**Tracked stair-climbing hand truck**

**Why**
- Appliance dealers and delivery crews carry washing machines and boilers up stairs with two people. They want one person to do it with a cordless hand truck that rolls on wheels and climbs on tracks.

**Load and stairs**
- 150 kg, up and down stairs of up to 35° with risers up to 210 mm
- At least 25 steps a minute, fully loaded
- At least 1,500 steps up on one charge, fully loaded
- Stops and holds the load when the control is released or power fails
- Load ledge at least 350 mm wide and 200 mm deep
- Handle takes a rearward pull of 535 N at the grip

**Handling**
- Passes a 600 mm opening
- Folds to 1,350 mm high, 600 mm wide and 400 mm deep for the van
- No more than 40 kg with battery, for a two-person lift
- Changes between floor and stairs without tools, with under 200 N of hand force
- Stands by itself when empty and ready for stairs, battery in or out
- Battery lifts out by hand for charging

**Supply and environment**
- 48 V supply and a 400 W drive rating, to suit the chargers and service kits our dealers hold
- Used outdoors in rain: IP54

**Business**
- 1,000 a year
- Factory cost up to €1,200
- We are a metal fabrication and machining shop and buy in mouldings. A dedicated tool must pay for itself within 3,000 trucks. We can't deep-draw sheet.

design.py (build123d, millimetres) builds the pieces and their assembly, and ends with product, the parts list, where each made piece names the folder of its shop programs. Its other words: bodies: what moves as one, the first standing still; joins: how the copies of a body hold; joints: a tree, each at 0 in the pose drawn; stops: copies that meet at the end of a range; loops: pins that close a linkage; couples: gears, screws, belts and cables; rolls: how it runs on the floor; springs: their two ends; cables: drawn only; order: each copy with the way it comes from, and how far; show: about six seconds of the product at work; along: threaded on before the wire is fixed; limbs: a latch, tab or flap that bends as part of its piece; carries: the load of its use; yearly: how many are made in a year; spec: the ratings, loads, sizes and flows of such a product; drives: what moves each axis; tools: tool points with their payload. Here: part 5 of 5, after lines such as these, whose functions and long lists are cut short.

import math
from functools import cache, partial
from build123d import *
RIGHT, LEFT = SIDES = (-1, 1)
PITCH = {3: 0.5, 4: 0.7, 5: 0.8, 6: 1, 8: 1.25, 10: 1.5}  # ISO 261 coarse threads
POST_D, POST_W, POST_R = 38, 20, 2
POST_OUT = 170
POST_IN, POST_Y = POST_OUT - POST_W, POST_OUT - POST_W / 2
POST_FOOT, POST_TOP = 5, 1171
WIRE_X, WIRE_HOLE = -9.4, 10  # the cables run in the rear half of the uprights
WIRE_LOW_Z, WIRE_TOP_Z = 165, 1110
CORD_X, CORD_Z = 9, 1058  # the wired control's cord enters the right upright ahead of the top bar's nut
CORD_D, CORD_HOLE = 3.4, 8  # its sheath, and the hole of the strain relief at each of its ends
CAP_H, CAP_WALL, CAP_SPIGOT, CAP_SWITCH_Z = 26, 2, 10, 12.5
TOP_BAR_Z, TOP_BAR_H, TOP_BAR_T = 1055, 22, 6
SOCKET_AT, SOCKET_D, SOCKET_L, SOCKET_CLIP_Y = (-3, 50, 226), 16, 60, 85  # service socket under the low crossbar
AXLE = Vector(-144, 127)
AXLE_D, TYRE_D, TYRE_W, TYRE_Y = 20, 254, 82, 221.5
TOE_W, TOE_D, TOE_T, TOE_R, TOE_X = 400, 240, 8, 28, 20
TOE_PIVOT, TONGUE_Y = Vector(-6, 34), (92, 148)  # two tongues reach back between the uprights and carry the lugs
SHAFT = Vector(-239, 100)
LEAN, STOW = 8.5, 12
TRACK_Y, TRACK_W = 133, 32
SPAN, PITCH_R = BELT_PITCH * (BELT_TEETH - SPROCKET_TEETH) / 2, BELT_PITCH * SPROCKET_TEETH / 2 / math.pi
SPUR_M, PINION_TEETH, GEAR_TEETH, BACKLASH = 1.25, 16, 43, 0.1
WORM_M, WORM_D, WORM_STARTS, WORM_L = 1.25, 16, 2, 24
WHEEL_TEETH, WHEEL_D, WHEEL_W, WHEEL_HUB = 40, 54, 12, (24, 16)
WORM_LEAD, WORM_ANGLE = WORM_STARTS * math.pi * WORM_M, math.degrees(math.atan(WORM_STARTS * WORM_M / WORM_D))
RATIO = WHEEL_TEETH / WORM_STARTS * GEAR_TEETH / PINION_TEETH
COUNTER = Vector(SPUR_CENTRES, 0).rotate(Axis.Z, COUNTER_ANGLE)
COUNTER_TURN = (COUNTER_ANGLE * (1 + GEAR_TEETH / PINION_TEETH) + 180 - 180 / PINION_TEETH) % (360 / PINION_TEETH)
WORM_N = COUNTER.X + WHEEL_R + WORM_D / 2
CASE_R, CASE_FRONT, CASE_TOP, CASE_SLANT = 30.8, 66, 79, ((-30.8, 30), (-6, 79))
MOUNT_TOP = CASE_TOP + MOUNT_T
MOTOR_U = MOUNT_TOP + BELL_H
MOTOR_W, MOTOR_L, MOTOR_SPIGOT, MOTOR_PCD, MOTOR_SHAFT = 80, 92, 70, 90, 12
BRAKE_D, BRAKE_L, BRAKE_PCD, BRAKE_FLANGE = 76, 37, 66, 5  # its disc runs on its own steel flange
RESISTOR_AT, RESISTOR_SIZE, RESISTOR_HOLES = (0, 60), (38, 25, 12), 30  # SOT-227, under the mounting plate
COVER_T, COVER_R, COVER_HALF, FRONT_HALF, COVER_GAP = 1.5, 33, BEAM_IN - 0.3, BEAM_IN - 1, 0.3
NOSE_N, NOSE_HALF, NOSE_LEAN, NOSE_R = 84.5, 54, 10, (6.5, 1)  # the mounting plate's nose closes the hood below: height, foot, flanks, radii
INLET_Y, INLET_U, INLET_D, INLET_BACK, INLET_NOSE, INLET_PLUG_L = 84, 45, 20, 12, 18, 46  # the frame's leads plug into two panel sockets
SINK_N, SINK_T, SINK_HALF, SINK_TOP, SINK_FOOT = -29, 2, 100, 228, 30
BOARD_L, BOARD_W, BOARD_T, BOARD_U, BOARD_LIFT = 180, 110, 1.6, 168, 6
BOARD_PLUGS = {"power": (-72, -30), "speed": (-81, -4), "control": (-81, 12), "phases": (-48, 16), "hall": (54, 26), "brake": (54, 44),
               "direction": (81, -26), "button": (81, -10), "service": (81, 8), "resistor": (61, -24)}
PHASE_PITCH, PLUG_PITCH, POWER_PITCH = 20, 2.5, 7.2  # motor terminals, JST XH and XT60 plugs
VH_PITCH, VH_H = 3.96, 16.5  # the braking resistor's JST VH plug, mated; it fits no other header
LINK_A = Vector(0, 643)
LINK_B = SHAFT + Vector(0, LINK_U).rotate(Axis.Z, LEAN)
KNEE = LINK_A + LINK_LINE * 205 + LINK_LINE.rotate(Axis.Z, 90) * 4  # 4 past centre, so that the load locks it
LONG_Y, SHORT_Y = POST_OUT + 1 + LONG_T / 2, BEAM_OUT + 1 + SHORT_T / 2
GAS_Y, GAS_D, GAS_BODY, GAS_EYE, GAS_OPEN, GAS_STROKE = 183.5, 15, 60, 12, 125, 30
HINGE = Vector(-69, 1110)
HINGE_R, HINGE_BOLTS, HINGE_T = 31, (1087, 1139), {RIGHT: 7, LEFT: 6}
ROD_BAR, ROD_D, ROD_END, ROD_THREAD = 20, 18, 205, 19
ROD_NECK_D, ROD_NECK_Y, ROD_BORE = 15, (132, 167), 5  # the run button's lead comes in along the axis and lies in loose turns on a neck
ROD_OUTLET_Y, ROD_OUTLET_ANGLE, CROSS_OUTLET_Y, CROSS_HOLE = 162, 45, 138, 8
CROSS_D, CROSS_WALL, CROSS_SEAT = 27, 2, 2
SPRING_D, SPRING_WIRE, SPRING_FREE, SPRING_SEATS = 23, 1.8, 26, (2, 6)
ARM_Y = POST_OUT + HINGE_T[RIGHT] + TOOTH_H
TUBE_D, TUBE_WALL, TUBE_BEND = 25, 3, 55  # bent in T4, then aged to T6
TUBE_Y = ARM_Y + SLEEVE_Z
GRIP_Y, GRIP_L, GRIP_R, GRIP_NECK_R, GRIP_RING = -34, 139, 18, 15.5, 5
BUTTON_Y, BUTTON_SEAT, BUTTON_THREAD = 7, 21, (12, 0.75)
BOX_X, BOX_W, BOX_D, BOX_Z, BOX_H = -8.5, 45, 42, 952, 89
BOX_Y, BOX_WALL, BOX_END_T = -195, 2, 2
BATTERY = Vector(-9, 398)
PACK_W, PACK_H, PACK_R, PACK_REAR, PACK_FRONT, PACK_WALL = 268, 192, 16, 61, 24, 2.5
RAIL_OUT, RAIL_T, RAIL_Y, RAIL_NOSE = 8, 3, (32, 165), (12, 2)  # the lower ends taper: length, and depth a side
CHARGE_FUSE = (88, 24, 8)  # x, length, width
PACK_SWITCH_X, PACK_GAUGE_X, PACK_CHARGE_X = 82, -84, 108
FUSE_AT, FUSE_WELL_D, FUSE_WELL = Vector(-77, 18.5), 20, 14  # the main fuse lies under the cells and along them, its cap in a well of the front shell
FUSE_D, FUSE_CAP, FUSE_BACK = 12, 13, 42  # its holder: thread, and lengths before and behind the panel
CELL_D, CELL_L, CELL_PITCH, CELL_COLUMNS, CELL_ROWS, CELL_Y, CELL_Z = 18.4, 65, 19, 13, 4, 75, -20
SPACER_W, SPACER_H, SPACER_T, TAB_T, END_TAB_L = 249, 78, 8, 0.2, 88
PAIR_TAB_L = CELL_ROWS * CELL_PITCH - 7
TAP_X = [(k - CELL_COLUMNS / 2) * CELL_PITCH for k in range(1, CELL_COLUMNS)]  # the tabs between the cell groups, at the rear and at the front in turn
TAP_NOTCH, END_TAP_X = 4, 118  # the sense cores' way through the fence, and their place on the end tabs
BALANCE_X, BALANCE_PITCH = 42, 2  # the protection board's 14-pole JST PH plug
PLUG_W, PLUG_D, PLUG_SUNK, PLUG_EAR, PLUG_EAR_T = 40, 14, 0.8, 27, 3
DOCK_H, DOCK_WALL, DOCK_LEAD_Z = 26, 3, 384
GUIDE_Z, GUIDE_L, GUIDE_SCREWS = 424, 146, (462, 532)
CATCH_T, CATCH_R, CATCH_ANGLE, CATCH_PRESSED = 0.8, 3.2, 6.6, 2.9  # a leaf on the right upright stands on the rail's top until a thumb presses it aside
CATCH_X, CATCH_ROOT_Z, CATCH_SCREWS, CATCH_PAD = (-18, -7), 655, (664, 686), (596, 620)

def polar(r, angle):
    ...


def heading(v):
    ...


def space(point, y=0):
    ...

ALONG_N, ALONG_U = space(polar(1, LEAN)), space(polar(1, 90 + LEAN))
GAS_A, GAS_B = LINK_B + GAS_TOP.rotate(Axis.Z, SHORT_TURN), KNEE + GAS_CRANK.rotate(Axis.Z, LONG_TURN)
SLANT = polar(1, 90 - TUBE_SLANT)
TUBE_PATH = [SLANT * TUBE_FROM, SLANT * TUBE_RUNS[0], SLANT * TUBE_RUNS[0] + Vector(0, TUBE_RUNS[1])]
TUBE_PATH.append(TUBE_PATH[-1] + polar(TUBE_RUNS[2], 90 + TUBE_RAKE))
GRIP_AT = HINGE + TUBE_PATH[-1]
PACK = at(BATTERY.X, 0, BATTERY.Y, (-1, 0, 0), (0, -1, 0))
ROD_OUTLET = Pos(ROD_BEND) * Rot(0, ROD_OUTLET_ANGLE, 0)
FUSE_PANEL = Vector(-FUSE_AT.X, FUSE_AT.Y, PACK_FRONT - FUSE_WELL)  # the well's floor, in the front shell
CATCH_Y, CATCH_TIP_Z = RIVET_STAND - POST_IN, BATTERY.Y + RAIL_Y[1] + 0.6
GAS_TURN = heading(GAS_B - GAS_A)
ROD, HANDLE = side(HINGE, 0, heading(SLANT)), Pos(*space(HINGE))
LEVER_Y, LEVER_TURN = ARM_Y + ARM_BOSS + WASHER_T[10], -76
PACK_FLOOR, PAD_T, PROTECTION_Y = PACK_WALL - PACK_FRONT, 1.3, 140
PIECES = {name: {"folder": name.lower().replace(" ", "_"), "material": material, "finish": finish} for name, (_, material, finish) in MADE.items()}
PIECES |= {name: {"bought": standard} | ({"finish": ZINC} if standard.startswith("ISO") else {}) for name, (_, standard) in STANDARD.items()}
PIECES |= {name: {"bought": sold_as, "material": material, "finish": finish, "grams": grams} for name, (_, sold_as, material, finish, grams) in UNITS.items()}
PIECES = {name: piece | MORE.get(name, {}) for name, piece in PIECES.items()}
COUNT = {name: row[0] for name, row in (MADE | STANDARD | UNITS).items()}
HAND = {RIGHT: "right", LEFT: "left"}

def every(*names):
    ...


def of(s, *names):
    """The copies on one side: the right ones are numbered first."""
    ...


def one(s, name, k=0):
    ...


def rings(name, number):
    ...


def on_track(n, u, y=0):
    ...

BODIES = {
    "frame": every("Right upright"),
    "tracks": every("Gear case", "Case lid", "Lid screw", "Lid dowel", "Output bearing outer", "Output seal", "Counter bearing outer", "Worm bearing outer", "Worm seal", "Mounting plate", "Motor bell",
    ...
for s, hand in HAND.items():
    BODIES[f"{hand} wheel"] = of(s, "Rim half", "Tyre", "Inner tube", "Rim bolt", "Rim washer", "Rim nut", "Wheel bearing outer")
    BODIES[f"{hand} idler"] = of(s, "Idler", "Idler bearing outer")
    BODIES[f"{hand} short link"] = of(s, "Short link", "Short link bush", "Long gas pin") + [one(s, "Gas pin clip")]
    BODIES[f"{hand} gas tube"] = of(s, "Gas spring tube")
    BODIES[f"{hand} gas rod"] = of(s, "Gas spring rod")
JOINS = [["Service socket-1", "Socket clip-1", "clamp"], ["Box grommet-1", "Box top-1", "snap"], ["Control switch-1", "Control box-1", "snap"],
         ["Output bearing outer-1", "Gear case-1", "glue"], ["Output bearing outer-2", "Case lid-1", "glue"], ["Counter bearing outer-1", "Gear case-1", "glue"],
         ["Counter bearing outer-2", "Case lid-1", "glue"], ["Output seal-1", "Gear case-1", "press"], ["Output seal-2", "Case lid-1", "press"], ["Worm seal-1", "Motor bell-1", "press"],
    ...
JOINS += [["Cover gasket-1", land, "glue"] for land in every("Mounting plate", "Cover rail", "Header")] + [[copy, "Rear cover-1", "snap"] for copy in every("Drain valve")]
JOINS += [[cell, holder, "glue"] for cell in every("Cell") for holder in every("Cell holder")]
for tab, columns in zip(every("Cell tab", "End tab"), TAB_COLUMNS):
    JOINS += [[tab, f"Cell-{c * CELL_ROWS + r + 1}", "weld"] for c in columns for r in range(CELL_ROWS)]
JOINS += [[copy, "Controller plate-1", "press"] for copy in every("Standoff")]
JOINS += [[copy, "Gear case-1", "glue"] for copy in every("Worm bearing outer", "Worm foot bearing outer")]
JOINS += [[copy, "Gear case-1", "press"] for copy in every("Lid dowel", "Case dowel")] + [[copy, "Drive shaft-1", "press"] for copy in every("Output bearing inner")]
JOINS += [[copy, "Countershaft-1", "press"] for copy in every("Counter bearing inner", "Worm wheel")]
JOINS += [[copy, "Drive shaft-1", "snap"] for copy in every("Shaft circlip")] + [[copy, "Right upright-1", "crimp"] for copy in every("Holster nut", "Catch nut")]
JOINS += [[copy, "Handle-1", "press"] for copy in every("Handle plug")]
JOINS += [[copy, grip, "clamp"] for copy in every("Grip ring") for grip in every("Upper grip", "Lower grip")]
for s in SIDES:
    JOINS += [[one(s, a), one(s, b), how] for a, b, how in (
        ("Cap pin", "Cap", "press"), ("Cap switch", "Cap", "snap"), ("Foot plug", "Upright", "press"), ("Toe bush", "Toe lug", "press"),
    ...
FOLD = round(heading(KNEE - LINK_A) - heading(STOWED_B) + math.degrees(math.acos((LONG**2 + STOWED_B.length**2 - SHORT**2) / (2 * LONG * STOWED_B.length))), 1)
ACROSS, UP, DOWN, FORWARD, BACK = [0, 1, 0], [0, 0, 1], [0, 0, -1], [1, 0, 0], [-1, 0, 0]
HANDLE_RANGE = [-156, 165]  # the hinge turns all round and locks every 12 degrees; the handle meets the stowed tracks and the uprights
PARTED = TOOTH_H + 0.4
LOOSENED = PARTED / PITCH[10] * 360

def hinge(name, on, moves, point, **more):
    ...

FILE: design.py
JOINTS = [
    hinge("fold", "frame", "tracks", space(AXLE)),  # the links set it, through STOW degrees
    hinge("release", "frame", "long links", space(LINK_A), range=[0, FOLD], holds_by=["Gas spring rod-1", "Gas spring tube-1"]),
    hinge("track drive", "tracks", "drive shaft", space(SHAFT)),
    hinge("countershaft", "tracks", "countershaft", on_track(COUNTER.X, COUNTER.Y)),
    hinge("motor", "tracks", "rotor", on_track(WORM_N, MOTOR_U), axis=ALONG_U),
    hinge("toe plate", "frame", "toe plate", space(TOE_PIVOT), range=[-90, 0], holds_by=["Wave washer-1", "Toe lug-1"]),
    hinge("handle", "frame", "hinge rod", space(HINGE), range=HANDLE_RANGE, after={"clamp": LOOSENED, "handle teeth": PARTED, "release": FOLD}, holds_by=["Right handle arm-1", "Right hinge plate-1"]),
    {"name": "handle teeth", "type": "slide", "on": "hinge rod", "moves": "handle", "at": space(HINGE), "axis": [0, RIGHT, 0], "range": [0, PARTED], "after": {"clamp": LOOSENED}},
    {"name": "clamp", "type": "screw", "on": "hinge rod", "moves": "lever", "at": space(HINGE, -LEVER_Y), "axis": [0, RIGHT, 0], "pitch": PITCH[10], "range": [0, (ROD_END + ROD_THREAD - LEVER_Y) / PITCH[10] * 360], "comes_out": True},
    {"name": "battery", "type": "slide", "on": "frame", "moves": "battery", "at": space(BATTERY), "axis": UP, "range": [0, GUIDE_Z + GUIDE_L - BATTERY.Y - RAIL_Y[0] - 3], "comes_out": True,
     "after": {"battery catch": CATCH_PRESSED}, "holds_by": "hand"},  # let go, it falls back onto its dock and under the catch
    {"name": "run button", "type": "slide", "on": "handle", "moves": "button", "at": space(GRIP_AT, BUTTON_Y), "axis": UP, "range": [0, 1.5]},
    {"name": "control", "type": "slide", "on": "frame", "moves": "control", "at": [BOX_X, BOX_Y, BOX_Z], "axis": [0, RIGHT, 0], "range": [0, 80], "loose": True},
]
LOOPS, COUPLES = [], [
    {"follows": "countershaft", "drive": "track drive", "ratio": -GEAR_TEETH / PINION_TEETH, "between": ["Countershaft-1", "Output gear-1"]},
    {"follows": "motor", "drive": "countershaft", "ratio": WHEEL_TEETH / WORM_STARTS, "between": ["Worm-1", "Worm wheel-1"], "unit": True},
]
for s, hand in HAND.items():
    JOINTS += [
        hinge(f"{hand} wheel", "frame", f"{hand} wheel", space(AXLE, s * TYRE_Y)),
        hinge(f"{hand} idler", "tracks", f"{hand} idler", on_track(0, SPAN, s * TRACK_Y)),
        hinge(f"{hand} short link", "tracks", f"{hand} short link", space(LINK_B, s * SHORT_Y)),
        hinge(f"{hand} gas eye", f"{hand} short link", f"{hand} gas tube", space(GAS_A, s * GAS_Y)),
        {"name": f"{hand} gas spring", "type": "slide", "on": f"{hand} gas tube", "moves": f"{hand} gas rod", "at": space(GAS_B, s * GAS_Y), "axis": space(polar(1, GAS_TURN))},
    ]
    LOOPS += [{"between": [f"{hand} short link", "long links"], "at": space(KNEE, s * SHORT_Y), "axis": ACROSS},
              {"between": [f"{hand} gas rod", "long links"], "at": space(GAS_B, s * GAS_Y), "axis": ACROSS}]
    COUPLES += [{"follows": f"{hand} idler", "drive": "track drive", "between": [one(s, "Idler"), one(s, "Sprocket")], "belt": one(s, "Belt")}]


def put(copies, way=None, travel=40, **more):
    copies = [copies] if isinstance(copies, str) else copies
    return {"put": copies} | ({"from": way, "travel": travel} if way else {}) | more


def built(name, steps, way, travel, **more):
    """A group that is built aside and then fitted."""
    return [{"group": name, "steps": steps}, put("@" + name, way, travel, **more)]


def against(way):
    return [-c for c in way]


def from_side(s, *rows):
    """Steps of (name, travel) on one side: from outside, or from the middle if the travel is negative."""
    return [put(of(s, name) if name in COUNT else one(s, name), [0, s if travel > 0 else -s, 0], abs(travel)) for name, travel in rows]


def both(*rows):
    return [step for s in SIDES for step in from_side(s, *rows)]


TO_LEFT, TO_RIGHT = [0, LEFT, 0], [0, RIGHT, 0]


def frame_steps():
    steps = [put("Left upright-1"), put(every("Low crossbar", "Foot crossbar"), TO_RIGHT), *from_side(LEFT, ("Crossbar screw", 40)), put("Right upright-1", TO_RIGHT), *from_side(RIGHT, ("Crossbar screw", 40)),
             put(every("Top bar nut"), BACK, 20), put(every("Holster nut"), TO_RIGHT, 15), put(every("Catch nut"), TO_LEFT, 15), *both(("Guard nut", 15), ("Guide nut", -15)),
             put(every("Bolt sleeve")[:2] + every("Hinge sleeve"), TO_LEFT, 30), put(every("Bolt sleeve")[2:], TO_RIGHT, 25),
             put("Top bar-1", BACK), put(every("Top bar washer"), BACK), put(every("Top bar screw"), BACK), put(every("Foot plug"), DOWN, 15),
             *both(("Low grommet", -10)), put(every("Top grommet") + ["Branch grommet-2"], TO_RIGHT, 10),
             *built("dock", [put("Dock-1"), put("Dock plug-1", DOWN), put(every("Plug screw"), UP, 15), put(every("Plug nut"), DOWN, 25)], BACK, 50), *both(("Dock bolt", 35)),
             *[put(of(s, name), path=[[0, -12 * s, 0], [0, 0, -30]]) for s in SIDES for name in ("Dock washer", "Dock nut")], put("Branch grommet-1", TO_LEFT, 15),
             put("Back plate-1", FORWARD, 50), *both(("Battery guide", -20)), *[put(of(s, "Guide screw"), path=[[0, -30 * s, 0], [-40, 0, 0]]) for s in SIDES],
             *built("socket", [put("Service socket-1"), put("Socket clip-1", TO_LEFT)], DOWN, 20), put("Clip screw-1", DOWN, 10)]
    for s in SIDES:
        out, into = [0, s, 0], [0, -s, 0]
        steps += [put(one(s, "Bracket"), out, 30), put(one(s, "Bracket bolt", 0), out), put(one(s, "Bracket nut", 0), into, 15), put(one(s, "Bracket bolt", 1), into), put(one(s, "Bracket nut", 1), out, 15)]
        steps += from_side(s, ("Guard", 20), ("Guard screw", 15))
    steps += built("toe plate", [put("Toe plate-1"), put(every("Toe lug"), UP), *both(("Toe bush", 15))], DOWN, 140)
    for s in SIDES:
        steps += built(f"{HAND[s]} toe pin", [put(one(s, "Toe pin")), *from_side(s, ("Wave washer", 45))], [0, -s, 0], 45) + from_side(s, ("Toe pin washer", 10), ("Toe pin screw", 15))
    return steps

def gear_set():
    """Both shafts in mesh, with their bearings pressed on against their shoulders outside the case."""
    return [put("Drive shaft-1"), put("Shaft circlip-3", TO_RIGHT, 180), put("Shaft key-2", ALONG_N, 10), put("Output gear-1", TO_LEFT, 160), put("Shaft circlip-4", TO_LEFT, 140),
            *built("countershaft", [put("Countershaft-1"), put("Wheel key-1", space(polar(1, LEAN + COUNTER_TURN)), 10), put("Worm wheel-1", TO_RIGHT), put("Wheel shim-1", TO_RIGHT),
                                    put(rings("Counter", 1), TO_RIGHT, 15)], TO_RIGHT, 210),
            put(rings("Counter", 2), TO_LEFT, 15), put("Shaft circlip-2", TO_RIGHT, 165), *both(("Bearing shim", 160)), put(rings("Output", 1), TO_RIGHT, 160), put(rings("Output", 2), TO_LEFT, 135)]


def gear_steps():
    rearward = against(ALONG_N)
    return [put("Gear case-1"), put(rings("Worm foot", 1), ALONG_U, 80), *built("gear set", gear_set(), TO_LEFT, 200),
            *built("worm", [put("Worm-1"), put(rings("Worm", 1), ALONG_U, 50)], ALONG_U, 80, lead=WORM_LEAD, at=on_track(WORM_N, 0)), put(every("Lid dowel"), TO_LEFT, 15), put("Case lid-1", TO_LEFT, 135),
            put(every("Lid screw"), TO_LEFT, 30), *both(("Output seal", 150)), put("Case dowel-1", ALONG_U, 15),
            *built("mounting plate", [put("Mounting plate-1"), put("Braking resistor-1", against(ALONG_U), 10), put(every("Resistor screw"), against(ALONG_U), 15),
                                      put(every("Cover rail"), ALONG_U, 10), put(every("Rail screw"), against(ALONG_U), 25)], ALONG_U, 40),
            *built("controller plate", [put("Controller plate-1"), put(every("Standoff"), rearward, 12)], ALONG_U, 20), put(every("Controller plate screw"), ALONG_U, 15),
            put("Controller board-1", ALONG_N, 10), put(every("Board screw"), ALONG_N, 10),
            *built("bell", [put("Motor bell-1"), put("Worm seal-1", ALONG_U, 50)], ALONG_U, 45), put(every("Bell screw"), ALONG_U, 70),
            put("Coupling key-1", path=[[6 * c for c in rearward], [45 * c for c in ALONG_U]]), put("Coupling-1", ALONG_U, 45), put("Coupling screw-1", ALONG_N, 40), put("Coupling spider-1", ALONG_U, 35),
            *built("motor", [put(every("Motor", "Motor rotor")), put("Coupling key-2", rearward, 10), put("Coupling-2", against(ALONG_U), 20), put("Coupling screw-2", ALONG_N, 10),
                             put(every("Brake", "Brake disc"), ALONG_U, 20), put(every("Brake screw"), ALONG_U, 45)], ALONG_U, 40),
            put(every("Motor screw"), ALONG_U, 130)]


def beam_steps(s):
    first = 1 if s == RIGHT else 3
    return [put(one(s, "Beam")), put(one(s, "Slide strip"), against(ALONG_N), 15), put(of(s, "Strip screw"), against(ALONG_N), 15), put(of(s, "Block sleeve", "Plate sleeve"), [0, s, 0], 40),
            *built(f"{HAND[s]} idler", [put(one(s, "Idler")), put(rings("Idler", first), TO_RIGHT, 12), put(rings("Idler", first + 1), TO_LEFT, 12)], ALONG_U, 70),
            put(one(s, "Idler axle"), [0, s, 0], 60), put(one(s, "Idler shim", 0), TO_RIGHT, 20), put(one(s, "Idler shim", 1), TO_LEFT, 20), put(one(s, "Sprocket"), against(ALONG_U), 70)]


def belt_steps(s):
    # With the idler slid back, the endless belt is 8 mm longer than the way round sprocket and beam, and slips on from the side; here it is laid in place
    steps = [put(one(s, "Belt"), in_place="wound")]
    steps += [put(one(s, name, k), way, travel) for name, travel in (("Tension block", 15), ("Block screw", 60)) for k, way in enumerate((TO_RIGHT, TO_LEFT))]
    return steps + [put(of(s, "Draw screw"), ALONG_U, 60)]


def drive_steps():
    steps = gear_steps() + both(("Felt ring", 55)) + [put("Shaft circlip-1", TO_RIGHT, 45), put("Shaft circlip-5", TO_LEFT, 45), put(["Shaft key-1", "Shaft key-3"], ALONG_N, 10)]
    for s in SIDES:
        out, into = [0, s, 0], [0, -s, 0]
        steps += built(f"{HAND[s]} beam", beam_steps(s), out, 70) + belt_steps(s) + from_side(s, ("Sprocket spacer", 20)) + [put("Tie rod-1", into, 40)] * (s == RIGHT)
        steps += built(f"{HAND[s]} end plate", [put(one(s, "End plate")), put(rings("Shaft", 1 + (s == LEFT)), into, 15), put(one(s, "Fold bush"), out, 15)], out, 20)
        steps += from_side(s, ("End plate screw", 65), ("End plate bolt", 65), ("End plate washer", -18), ("End plate nut", -16), ("Shaft cap", 10), ("Shaft cap screw", 20))
    return steps + [put("Header-1", ALONG_U, 60), *both(("Tie rod washer", 10), ("Tie rod screw", 15), ("Header sleeve", 40), ("Header washer", 10), ("Header screw", 50)), put("Vent-1", ALONG_U, 10),
                    *built("rear cover", [put("Rear cover-1"), put(every("Power inlet", "Signal inlet"), ALONG_N, 15), put(every("Inlet nut"), against(ALONG_N), 14),
                                          put(every("Drain valve"), against(ALONG_U), 10)], against(ALONG_U), 300),
                    put(every("Rear cover screw"), against(ALONG_N), 10)]


def linkage_steps():
    steps = []
    for s in SIDES:
        out, into = [0, s, 0], [0, -s, 0]
        steps += built(f"{HAND[s]} short link", [put(one(s, "Short link")), put(of(s, "Short link bush"), out, 15), put(one(s, "Long gas pin"), out, 15),
                                                 put(one(s, "Link shim", 1), into, 5), put(one(s, "Beam pin"), out, 50)], out, 40)
        steps += [put(one(s, "Pin washer", 1), into, 10), put(one(s, "Pin screw", 1), into, 15), put(one(s, "Knee pin"), into, 35), put(one(s, "Knee spacer"), out, 20)]
    steps += [put("Release rod-1", DOWN, 30)]
    for s in SIDES:
        out, into = [0, s, 0], [0, -s, 0]
        steps += built(f"{HAND[s]} long link", [put(one(s, "Long link")), put(one(s, "Long link bush"), out, 10), put(one(s, "Short gas pin"), out, 10),
                                                put(one(s, "Link shim", 0), into, 5), put(one(s, "Frame pin"), out, 35)], out, 30)
        steps += [put(one(s, "Pin washer", 0), into, 10), put(one(s, "Pin screw", 0), into, 15), put(one(s, "Pin washer", 2), out, 10), put(one(s, "Pin screw", 2), out, 15)]
        steps += from_side(s, ("Release rod washer", 10), ("Release rod screw", 15))
        steps += [put(of(s, "Gas spring tube", "Gas spring rod"), out, 20), put(of(s, "Gas pin clip"), UP, 12)]
    return steps


def handle_steps():
    steps = from_side(LEFT, ("Hinge plate", 20)) + [put(every("Hinge screw"), TO_LEFT, 45)] + from_side(LEFT, ("Hinge nut", -15))
    steps += [put("Hinge rod-1", TO_RIGHT, 40), put("Cross tube-1", TO_RIGHT, 400), put("Tube grommet-1", FORWARD, 10)]
    steps += from_side(RIGHT, ("Hinge plate", 60)) + [put(every("Hinge bolt"), TO_RIGHT, 45)] + from_side(RIGHT, ("Hinge nut", -15)) + [put("Release spring-1", TO_RIGHT, 55)]
    steps += both(("Handle arm", 55))
    steps += built("handle", [put("Handle-1"), put(every("Handle plug"), space(-SLANT), 12), put("Lower grip-1", DOWN, 25), put(every("Run switch", "Run button"), DOWN, 25), put("Upper grip-1", UP, 25), put(every("Grip ring"), in_place="opened")], space(SLANT), 90)
    steps += [put(every("Socket screw", "Pinch screw"), space(SLANT.rotate(Axis.Z, 90)), 15), put("Clamp washer-1", TO_RIGHT, 25), put("Clamping lever-1", TO_RIGHT, 25)]
    steps += [put(every("Cap"), UP, 20), *both(("Cap pin", -25))] + [put(of(s, "Cap switch", "Cap rocker"), BACK, 25) for s in SIDES]
    steps += [put("Holster-1", TO_RIGHT, 15), put(every("Holster screw"), TO_RIGHT, 20)]
    return steps + built("control", [put("Control box-1"), put(every("Control switch", "Control rocker"), TO_RIGHT, 30), put("Box bottom-1", DOWN, 10), put(of(RIGHT, "Box screw"), DOWN, 12),
                                     put("Box top-1", UP, 10), put(of(LEFT, "Box screw"), UP, 12), put("Box grommet-1", UP, 12)], TO_RIGHT, 60) + [put("Cord grommet-1", TO_RIGHT, 12)]


def wheel_steps(s):
    out, into, first = [0, s, 0], [0, -s, 0], 1 if s == RIGHT else 3
    wheel = [put(of(s, "Tyre", "Inner tube")), put(one(s, "Rim half", 0), into, 50), put(one(s, "Rim half", 1), out, 50), put(of(s, "Rim washer")[:5], out, 10),
             *from_side(s, ("Rim bolt", 75)), put(of(s, "Rim washer")[5:], into, 15), *from_side(s, ("Rim nut", -15)),
             put(rings("Wheel", first), into, 35), put(one(s, "Bearing spacer"), out, 55), put(rings("Wheel", first + 1), out, 35)]
    return from_side(s, ("Wheel spacer", 75)) + built(f"{HAND[s]} wheel", wheel, out, 75) + from_side(s, ("Hub cap", 20), ("Hub screw", 35))


def battery_steps():
    cells = [put("Cell holder-1"), put(every("Cell"), BACK, 15), put("Cell holder-2", BACK, 25), put(of(RIGHT, "Cell tab", "End tab"), BACK, 10), put(of(LEFT, "Cell tab", "End tab"), FORWARD, 10)]
    return built("battery", [put("Battery front-1"), put("Fuse holder-1", FORWARD, 60), put("Fuse nut-1", BACK, 45), put(["Foam pad-1", "Foam tape-1"], BACK, 60), *built("cells", cells, BACK, 60), put(["Protection board-1", "Charge fuse-1"], BACK, 60),
                             put("Foam pad-2", BACK, 10), put(every("Battery switch", "Battery rocker"), BACK, 20), put(every("Charge gauge", "Charge socket", "Blade socket"), BACK, 50),
                             put("Battery rear-1", BACK, 60), put(every("Battery screw"), FORWARD, 75)], UP, 190)


ORDER = frame_steps() + built("drive", drive_steps(), BACK, 120) + [put("Axle-1", TO_RIGHT, 450), put(every("Axle set screw"), DOWN, 20)]
ORDER += [put(every("Power plug", "Signal plug"), ALONG_N, 15), put("Cover gasket-1", ALONG_N, 60), put(every("Cover spacer"), ALONG_N, 10),
          *built("front cover", [put("Front cover-1"), put("Hood end-1", ALONG_U, 10)], ALONG_N, 60), put(every("Front cover screw", "Top cover screw"), ALONG_N, 20)]
ORDER += linkage_steps() + handle_steps() + wheel_steps(RIGHT) + wheel_steps(LEFT) + battery_steps() + [put("Battery catch-1", path=[[0, 0, 30], [0, 20, 0]]), put(every("Catch screw"), TO_LEFT, 15)]


def run(body, radius, *corners):
    """Cable points along straight runs that are joined by bends of that radius."""
    points = [Vector(*c) for c in corners]
    ways = [(b - a).normalized() for a, b in zip(points, points[1:])]
    through = [(points[0], ways[0])]
    for corner, before, after in zip(points[1:], ways, ways[1:]):
        reach = radius * math.tan(math.radians(before.get_angle(after)) / 2)
        through += [(corner - before * reach, before), (corner + after * reach, after)]
    return [[body, [round(c, 2) for c in p], [round(c, 3) for c in way]] for p, way in through + [(points[-1], ways[-1])]]


def cable(d, colour, *runs):
    return {"d": d, "finish": f"{colour} plastic", "through": sum(runs, [])}


def on_board(plug, above, beside=0):
    y, u = BOARD_PLUGS[plug]
    return on_track(SINK_N + SINK_T + BOARD_LIFT + BOARD_T + above, BOARD_U + u + beside, y)


def harness(d, colour, s, radius, lane, plug, start, beside=0, before=()):
    """A lead from start down inside an upright and across to its plug, with slack for the fold; and its tail from the panel socket to the board. lane is its place in the bundle."""
    x, z, y, n, u = WIRE_X + lane[0], WIRE_LOW_Z + lane[1], s * (INLET_Y - lane[0]), 10 - lane[1], INLET_U + lane[1]
    over, end = on_board(plug, n - SINK_N - SINK_T - BOARD_LIFT - BOARD_T, beside), COVER_R + INLET_PLUG_L
    return [cable(d, colour, *before, run("frame", radius, *start, (x, s * (RUN_Y - lane[1]), z), (x, y, z), (x - 30, y, z), (x - 70, y, z - 12), (x - 90, y, z - 12)),
                  run("tracks", radius, on_track(end + 8, u, y), on_track(end, u, y))),
            cable(d, colour, run("tracks", radius, on_track(COVER_R - INLET_BACK, u, y), on_track(n, u, y), on_track(n, MOUNT_TOP + 15, y), over, on_board(plug, PLUG_H, beside)))]


def in_upright(s, lane, z):
    return WIRE_X + lane[0], s * (RUN_Y - lane[1]), z


def in_pack(radius, *corners):
    return run("battery", radius, *[tuple((PACK * Pos(*c)).position) for c in corners])


def sense_core(k):
    """From pole k of the balance plug, over the cores that go further, to the upper edge of the tab that lies k cell groups above minus."""
    pole, x = BALANCE_X + (k - CELL_COLUMNS / 2) * BALANCE_PITCH, [-END_TAP_X, *TAP_X, END_TAP_X][k]
    edge = CELL_Y + (PAIR_TAB_L if 0 < k < CELL_COLUMNS else END_TAB_L) / 2
    z = CELL_Z + CELL_L + TAB_T / 2 if k % 2 else CELL_Z - TAB_T / 2
    level = SENSE_Z - SENSE_STAGGER * abs(x - pole)
    corners = (pole, PROTECTION_Y, BALANCE_Z), (pole, PROTECTION_Y, level), (x, edge + SENSE_LEAD, level), (x, edge + SENSE_LEAD, z), (x, edge, z)
    return cable(CORE_D, "red" if k else "black", in_pack(CORE_R, *corners))


def from_cap(s, plug, k):
    """From the lower or the upper terminal of a cap's switch, past the top bar's nut on the side that the other lead leaves free."""
    lane, x, y = (k * CORE_D / 2, -s * LANE), 2 * k - 1.5, s * POST_Y
    past_nut = [(WIRE_X + lane[0], s * POST_Y + NUT_SIDE, z) for z in (POST_TOP - 22, TOP_BAR_Z - 15)]
    start = [(x, y, POST_TOP + CAP_SWITCH_Z + 2.5 + 3.5 * k), (x, y, POST_TOP - 5), *past_nut, in_upright(s, lane, TOP_BAR_Z - 40)]
    return harness(CORE_D, "grey", s, CORE_R, lane, plug, start, k * PLUG_PITCH / 2)


def from_button():
    """One sheathed lead, with a core to each of the switch's terminals: through the handle's left leg, in along the hinge's axis, round the rod's neck in loose turns that take up the fold, and into the upright."""
    lane, in_rod, inner = (0, LANE), lambda place: tuple((ROD * place).position), POST_Y - NUT_SIDE - 0.4
    on_slant = lambda reach, y: space(HINGE + SLANT * reach, y)
    at_button = lambda x, along: space(GRIP_AT + Vector(x, -3), BUTTON_Y + 1.1 + along)
    cores = [cable(TAIL_D, colour, [["handle", at_button(3 * k, 0), [0, 1, 0]], ["handle", at_button(k * TAIL_D, STRIPPED), [0, 1, 0]]]) for k, colour in zip((-1, 0, 1), ("blue", "brown", "white"))]
    first, last, r = ROD_OUTLET_Y - 5, CROSS_OUTLET_Y + 4, (ROD_NECK_D + CROSS_D - 2 * CROSS_WALL) / 4
    angles = range(round(heading(SLANT)) + 90, 360 * ROD_TURNS - 90, 90)
    turns = [["hinge rod" if a < 180 * ROD_TURNS else "frame", space(HINGE + polar(r, a), first + (last - first) * k / (len(angles) - 1)), space(polar(1, a + 90), -0.05)] for k, a in enumerate(angles)]
    before = [run("handle", TUBE_BEND - 15, at_button(0, STRIPPED), *TUBE_INSIDE, on_slant(40, TUBE_Y)),
              run("handle", SIGNAL_R, on_slant(34, TUBE_Y), on_slant(24, TUBE_Y), on_slant(12, TUBE_Y + 9), on_slant(0, TUBE_Y + 9), on_slant(0, TUBE_Y + 1)),
              run("hinge rod", SIGNAL_R, space(HINGE, ROD_END - 6), in_rod(ROD_OUTLET), in_rod(ROD_OUTLET * Pos(0, 0, 9))), turns]
    start = [(HINGE.X + r + 1, CROSS_OUTLET_Y, HINGE.Y), (WIRE_X, CROSS_OUTLET_Y, HINGE.Y), (WIRE_X, inner + 4, HINGE.Y), (WIRE_X, inner + 4, HINGE.Y - 16),
             (WIRE_X, inner, TOP_BAR_Z + 15), (WIRE_X, inner, TOP_BAR_Z - 15), in_upright(LEFT, lane, TOP_BAR_Z - 40)]
    return harness(SIGNAL_D, "black", LEFT, SIGNAL_R, lane, "button", start, before=before) + cores


def from_control():
    """The wired control's sheathed cord, whose coil stands over the box. A strain relief grips each end of the sheath; beyond them its three cores go on singly."""
    top, y = BOX_Z + BOX_H, BOX_Y - COIL_R
    on_coil = lambda a: [BOX_X + polar(COIL_R, a - 90).X, BOX_Y + polar(COIL_R, a - 90).Y, top + 12 + COIL_PITCH * a / 360]
    coil, z = [["control", on_coil(a), [polar(1, a).X, polar(1, a).Y, 0.2]] for a in range(0, 360 * COIL_TURNS + 1, 90)], on_coil(360 * COIL_TURNS)[2] + 1
    cables = [cable(CORD_D, "black", run("control", CORD_R, (BOX_X, BOX_Y, top - 10), (BOX_X, BOX_Y, top + 5)), coil,
                    run("frame", CORD_R, (BOX_X + 6, y, z), (CORD_X, y, z), (CORD_X, y, CORD_Z), (CORD_X, -POST_Y, CORD_Z)))]
    for k in (-1, 0, 1):
        lane, x, inner = (k * CORE_D, -LANE), CORD_X + k * CORE_D, NUT_SIDE - POST_Y
        terminal = (BOX_X + 3 * k, BOX_Y + 2.6, BOX_Z + BOX_H / 2 + 6 * k)
        cables += [cable(CORE_D, "black", run("control", CORE_R, terminal, (*terminal[:2], top - 25), (BOX_X + k * CORE_D, BOX_Y, top - 15), (BOX_X + k * CORE_D, BOX_Y, top - 10)))]
        before = [run("frame", CORE_R, (x, -POST_Y, CORD_Z), (x, inner, CORD_Z), (x, inner, CORD_Z - 6))]
        start = [(x, inner, CORD_Z - 8), (x, inner, CORD_Z - 14), in_upright(RIGHT, lane, CORD_Z - 40)]
        cables += harness(CORE_D, "black", RIGHT, SIGNAL_R, lane, "control", start, k * PLUG_PITCH, before)
    return cables


POWER_D, POWER_R, PHASE_D, SIGNAL_D, SIGNAL_R = 3.4, 10.4, 3, 2.2, 6.8  # 2.5 mm2 single cores, 1.5 mm2 single cores, sheathed signal cables
RESISTOR_D, RESISTOR_R = 2.2, 6.8  # the braking resistor's 0.5 mm2 single cores
CORE_D, CORE_R, LANE = 1.2, 4, 2.3  # 0.25 mm2 switch cores, and their place beside the power cores
TAIL_D, STRIPPED = 0.8, 20  # the run button's 0.08 mm2 cores, where their sheath is stripped
RUN_Y, PLUG_H, NUT_SIDE, ROD_TURNS = POST_Y + 3, 8, 5.5, 6
COIL_R, COIL_PITCH, COIL_TURNS, CORD_R = 7, 9, 3, 10.4  # the cord's coil is set by heat
TUBE_INSIDE = [space(HINGE + p, TUBE_Y) for p in TUBE_PATH[:0:-1]]
CELL_TOP, CELL_BOTTOM = CELL_Y + END_TAB_L / 2, CELL_Y - END_TAB_L / 2
BALANCE_Z, SENSE_LEAD = -11, 9  # the balance plug's top, and each sense core's run into its tab
SENSE_Z, SENSE_STAGGER = 20, 0.1  # the sense cores lie in layers, the longest nearest the board

# Supply rails
#   48 V, 22 A peak: cells - 30 A fuse (plus) and protection board (minus) - blade socket - dock plug - two 2.5 mm2 cores - power plug and inlet - controller J1.
#     The battery switch turns the protection board's MOSFETs off. Charge socket and gauge hang on the plus tab through a 5 A fuse of their own.
#     The protection board watches and balances each cell group: 14-pole plug - 14 cores - both end tabs and the twelve tabs between. Its thermistor is taped to a cell.
#   12 V, 0.3 A: step-down converter on the controller.  3.3 V, 50 mA: regulator on the controller, for its processor and inputs.
# Stopping
#   When the button is let go, the processor ramps the motor down in 0.25 s (0.85 m/s2 at the belts), holds it, and closes the brake at a standstill.
#   Run button and wired control also carry the coil current of relay K1, whose two contacts feed the gate drivers and the brake. 1500 uF on its coil delay its drop
#     by 0.4 to 1 s; then bridge and brake are cut off without the processor. The processor runs only if the button's rest contact has opened and K1 had dropped.
# Loads and inputs
#   Motor, 10 A rated, 22 A peak: three MOSFET half bridges - J2, J3, J4 - three 1.5 mm2 cores.   Hall sensors: J5 - five-core cable.
#     Going down it charges the battery with about 2 A. If that is full or off, a comparator switches the 22 ohm braking resistor on at 56.2 V (2.6 A): J12, a latching 10 A JST VH - two 0.5 mm2 cores.
#   Brake, 48 V 0.4 A, open under current: K1 and a low-side MOSFET - J6 - two-core cable. A diode and a 33 V Zener empty its coil, so it closes in 25 ms.
#   Run button, changeover: J7 - signal inlet - three-core cable - left upright - hinge rod - handle tube.
#   Direction switch, left cap: J8.   Service socket: J11.   Through the power inlet: speed switch, right cap, J9; wired control, J10 - three cores - right upright - coiled three-core cord, with a strain relief at each end.
# The frame's leads are drawn in before their plugs are wired. From upright to plug each side runs in one sealed sleeve; its cores are drawn singly
CABLES = from_button() + harness(SIGNAL_D, "grey", LEFT, SIGNAL_R, (0, 0), "service", [(SOCKET_AT[0], SOCKET_AT[1] + SOCKET_L, SOCKET_AT[2]), (SOCKET_AT[0], POST_IN - 30, SOCKET_AT[2]),
                                                                                      (WIRE_X, POST_IN - 10, SOCKET_AT[2]), in_upright(LEFT, (0, 0), SOCKET_AT[2])])
for k, colour in zip(SIDES, ("black", "red")):
    lane = (k * POWER_D / 2, 0)
    CABLES += harness(POWER_D, colour, RIGHT, POWER_R, lane, "power", [(WIRE_X + lane[0], -PLUG_W / 2, DOCK_LEAD_Z), in_upright(RIGHT, lane, DOCK_LEAD_Z)], k * POWER_PITCH / 2)
    CABLES += from_cap(RIGHT, "speed", k) + from_cap(LEFT, "direction", k)
CABLES += from_control()
for d, colour, plug, beside, half in [(PHASE_D, c, "phases", PHASE_PITCH * k, -MOTOR_W / 2) for k, c in zip((-1, 0, 1), ("yellow", "green", "blue"))] + [(PHASE_D, "grey", "hall", 0, MOTOR_W / 2)]:
    u, y = BOARD_U + BOARD_PLUGS[plug][1] + beside, math.copysign(NOSE_HALF - 3.5, half)
    CABLES += [cable(d, colour, run("tracks", 3 * d + 0.2, on_track(WORM_N, u, half), on_track(WORM_N, u, y), on_track(25, u, y), on_board(plug, 24, beside), on_board(plug, PLUG_H, beside)))]
BRAKE_LEAD_U, RESISTOR_LEAD = MOTOR_U + MOTOR_L + (BRAKE_FLANGE + BRAKE_L) / 2, (7, CASE_TOP - 9, INLET_Y - 4)
for k in SIDES:
    beside = k * VH_PITCH / 2
    n, u, y = RESISTOR_LEAD[0] + beside, *RESISTOR_LEAD[1:]
    CABLES += [cable(RESISTOR_D, "white", run("tracks", RESISTOR_R, on_track(n, u, RESISTOR_AT[1] + RESISTOR_SIZE[1] / 2), on_track(n, u, y), on_track(n, MOUNT_TOP + 15, y),
                                              on_board("resistor", VH_H + RESISTOR_R + VH_PITCH + beside, beside), on_board("resistor", PLUG_H, beside)))]
FUSE_ENDS, FUSE_Z = [CHARGE_FUSE[0] + k * CHARGE_FUSE[1] / 2 for k in SIDES], PACK_FLOOR + CHARGE_FUSE[2] / 2
CABLES += [
    cable(SIGNAL_D, "grey", run("tracks", SIGNAL_R, on_track(WORM_N, BRAKE_LEAD_U, BRAKE_D / 2), on_track(WORM_N, BRAKE_LEAD_U, 48), on_track(25, BRAKE_LEAD_U, 48), on_board("brake", 24), on_board("brake", PLUG_H))),
    cable(POWER_D, "red", in_pack(POWER_R, *[(x, CELL_BOTTOM + 1, CELL_Z + CELL_L - POWER_D / 2) for x in (6 * CELL_PITCH, -40)], (FUSE_AT.X + 0.4, FUSE_AT.Y, FUSE_BACK - FUSE_PANEL.Z - 2))),
    cable(POWER_D, "red", in_pack(POWER_R, (FUSE_AT.X, FUSE_AT.Y - FUSE_D / 2, 14), (-60, 7.5, 10), (-PLUG_W / 2, 7.5, 0))),
    cable(POWER_D, "black", in_pack(POWER_R, (-6 * CELL_PITCH, CELL_TOP - 1, CELL_Z + POWER_D / 2), (-6 * CELL_PITCH, PROTECTION_Y - 8, -16), (-58, PROTECTION_Y - 8, -16))),
    cable(POWER_D, "black", in_pack(POWER_R, (58, PROTECTION_Y - 12, -16), (80, PROTECTION_Y - 12, -16), (100, PROTECTION_Y - 12, 0), (128, PROTECTION_Y - 12, 0), (128, 29, 0), (10, 29, 0), (10, 16, 0))),
    cable(SIGNAL_D, "white", in_pack(SIGNAL_R, (CELL_PITCH, PROTECTION_Y, -18), (CELL_PITCH, PROTECTION_Y, 0), (CELL_PITCH, CELL_Y + 1.5 * CELL_PITCH + CELL_D / 2, 0))),
    *[sense_core(k) for k in range(CELL_COLUMNS + 1)],
]
for k, colour in enumerate(("red", "black")):
    x = PACK_SWITCH_X + 6 * k
    CABLES += [cable(CORE_D, colour, in_pack(CORE_R, (x, PACK_H - 18.5, 0), (x, PROTECTION_Y + 20, 0), (58, PROTECTION_Y + 8 - 3 * k, -16.5)))]
CABLES += [  # plus tab to charge fuse, on to charge socket and gauge; their minus leads
    cable(SIGNAL_D, "red", in_pack(SIGNAL_R, (6 * CELL_PITCH, CELL_TOP - 1, CELL_Z + CELL_L - SIGNAL_D / 2), (6 * CELL_PITCH, PROTECTION_Y, CELL_Z + CELL_L - SIGNAL_D / 2),
                                   (6 * CELL_PITCH, PROTECTION_Y, FUSE_Z), (FUSE_ENDS[1], PROTECTION_Y, FUSE_Z))),
    cable(SIGNAL_D, "red", in_pack(SIGNAL_R, (PACK_CHARGE_X - 1.5, PACK_H - 11, -3), (PACK_CHARGE_X - 1.5, PACK_H - 11, -14), (70, PACK_H - 14, -14), (66, PROTECTION_Y, FUSE_Z), (FUSE_ENDS[0], PROTECTION_Y, FUSE_Z))),
    cable(CORE_D, "red", in_pack(CORE_R, (PACK_GAUGE_X, PACK_H - 10, 0), (PACK_GAUGE_X, PROTECTION_Y + 16, 0), (50, PROTECTION_Y + 16, 0), (68, PROTECTION_Y - 2.5, FUSE_Z + 2), (FUSE_ENDS[0], PROTECTION_Y - 2.5, FUSE_Z + 2))),
    cable(SIGNAL_D, "black", in_pack(SIGNAL_R, (PACK_CHARGE_X + 1.5, PACK_H - 13.2, -3), (PACK_CHARGE_X + 1.5, PACK_H - 13.2, -14), (70, PACK_H - 16.2, -14), (54, PROTECTION_Y + 15, -16.5))),
    cable(CORE_D, "black", in_pack(CORE_R, (PACK_GAUGE_X + 6, PACK_H - 10, 0), (PACK_GAUGE_X + 6, PROTECTION_Y + 20, 0), (-58, PROTECTION_Y + 5, -16.5))),
]

product = {
    "name": "Tracked stair climbing hand truck",
    "yearly": 1000,
    "pieces": PIECES,
    "bodies": BODIES,
    "joins": JOINS,
    "joints": JOINTS,
    "stops": [{"joint": "release", "at": 0, "between": ["Release rod-1", "Short link-1"]}, {"joint": "release", "at": FOLD, "between": ["Right end plate-1", "Right bracket-1"]},
              {"joint": "toe plate", "at": 0, "between": ["Toe lug-1", "Foot crossbar-1"]}, {"joint": "toe plate", "at": -90, "between": ["Toe plate-1", "Guard-1"]},
              {"joint": "battery", "at": 0, "between": ["Battery rear-1", "Dock-1"]}],
    "limbs": [{"name": "battery catch", "of": "Battery catch-1", "box": [[-POST_D / 2, CATCH_Y - 1, CATCH_TIP_Z - 1], [POST_D / 2, CATCH_Y + 15, CATCH_ROOT_Z - 1]],
               "at": [0, CATCH_Y + CATCH_T / 2, CATCH_ROOT_Z - 1], "axis": BACK, "range": [0, CATCH_PRESSED]}],
    "loops": LOOPS,
    "couples": COUPLES,
    "springs": [{"copy": "Release spring-1", "from": ["frame", space(HINGE, SPRING_SEATS[0] - POST_OUT - HINGE_T[RIGHT])], "to": ["handle", space(HINGE, -ARM_Y - SPRING_SEATS[1])]}],
    # 1.27 N m x 53.75 x 0.74 (worm 0.79, spur gears and seals 0.94) gives 1370 N at the belts; 184 kg on 35 degrees ask 1035 N, and 295 N to slide nylon on polyethylene.
    # The peak is the controller's current limit.
    "drives": [{"joint": "track drive", "by": ["Motor-1", "Motor rotor-1"], "rated": 50, "peak": 96, "speed": 3000 * 6 / RATIO, "brake": True}],
    "tools": [{"on": "Toe plate-1", "at": [TOE_X + TOE_D / 2, 0, TOE_T], "payload_kg": 150}],
    "carries": [{"on": ["Toe plate-1"], "newtons": 1470}],
    "rolls": {"along": FORWARD, "wheels": [[f"{hand} wheel", one(s, "Tyre")] for s, hand in HAND.items()]},
    "cables": CABLES,
    "order": ORDER,
    "show": [{"move": {"roll": -300}, "seconds": 0.8}, {"move": {"run button": 1.5}, "seconds": 0.1}, {"move": {"track drive": -660}, "seconds": 1.8, "steady": True},
             {"move": {"run button": 0, "release": FOLD, "toe plate": -90, "clamp": LOOSENED}, "seconds": 1}, {"move": {"handle teeth": PARTED}, "seconds": 0.1},
             {"move": {"handle": HANDLE_RANGE[0]}, "seconds": 0.9}, {"move": {"handle": 0}, "seconds": 0.7}, {"move": {"handle teeth": 0}, "seconds": 0.1},
             {"move": {"release": 0, "toe plate": 0, "clamp": 0, "roll": 0}, "seconds": 1}],
    "spec": {"size": [646, 525, 1595], "grams": 31200, "volts": 48, "watts": 400, "ip": 54,
             "loads": [{"on": "Toe plate-1", "newtons": 1470, "way": DOWN, "at": [TOE_X + TOE_D / 2, 0, TOE_T]}, {"on": "Handle-1", "newtons": 535, "way": BACK, "at": space(GRIP_AT, GRIP_Y)}]},  # 250 N m at the hinge
}
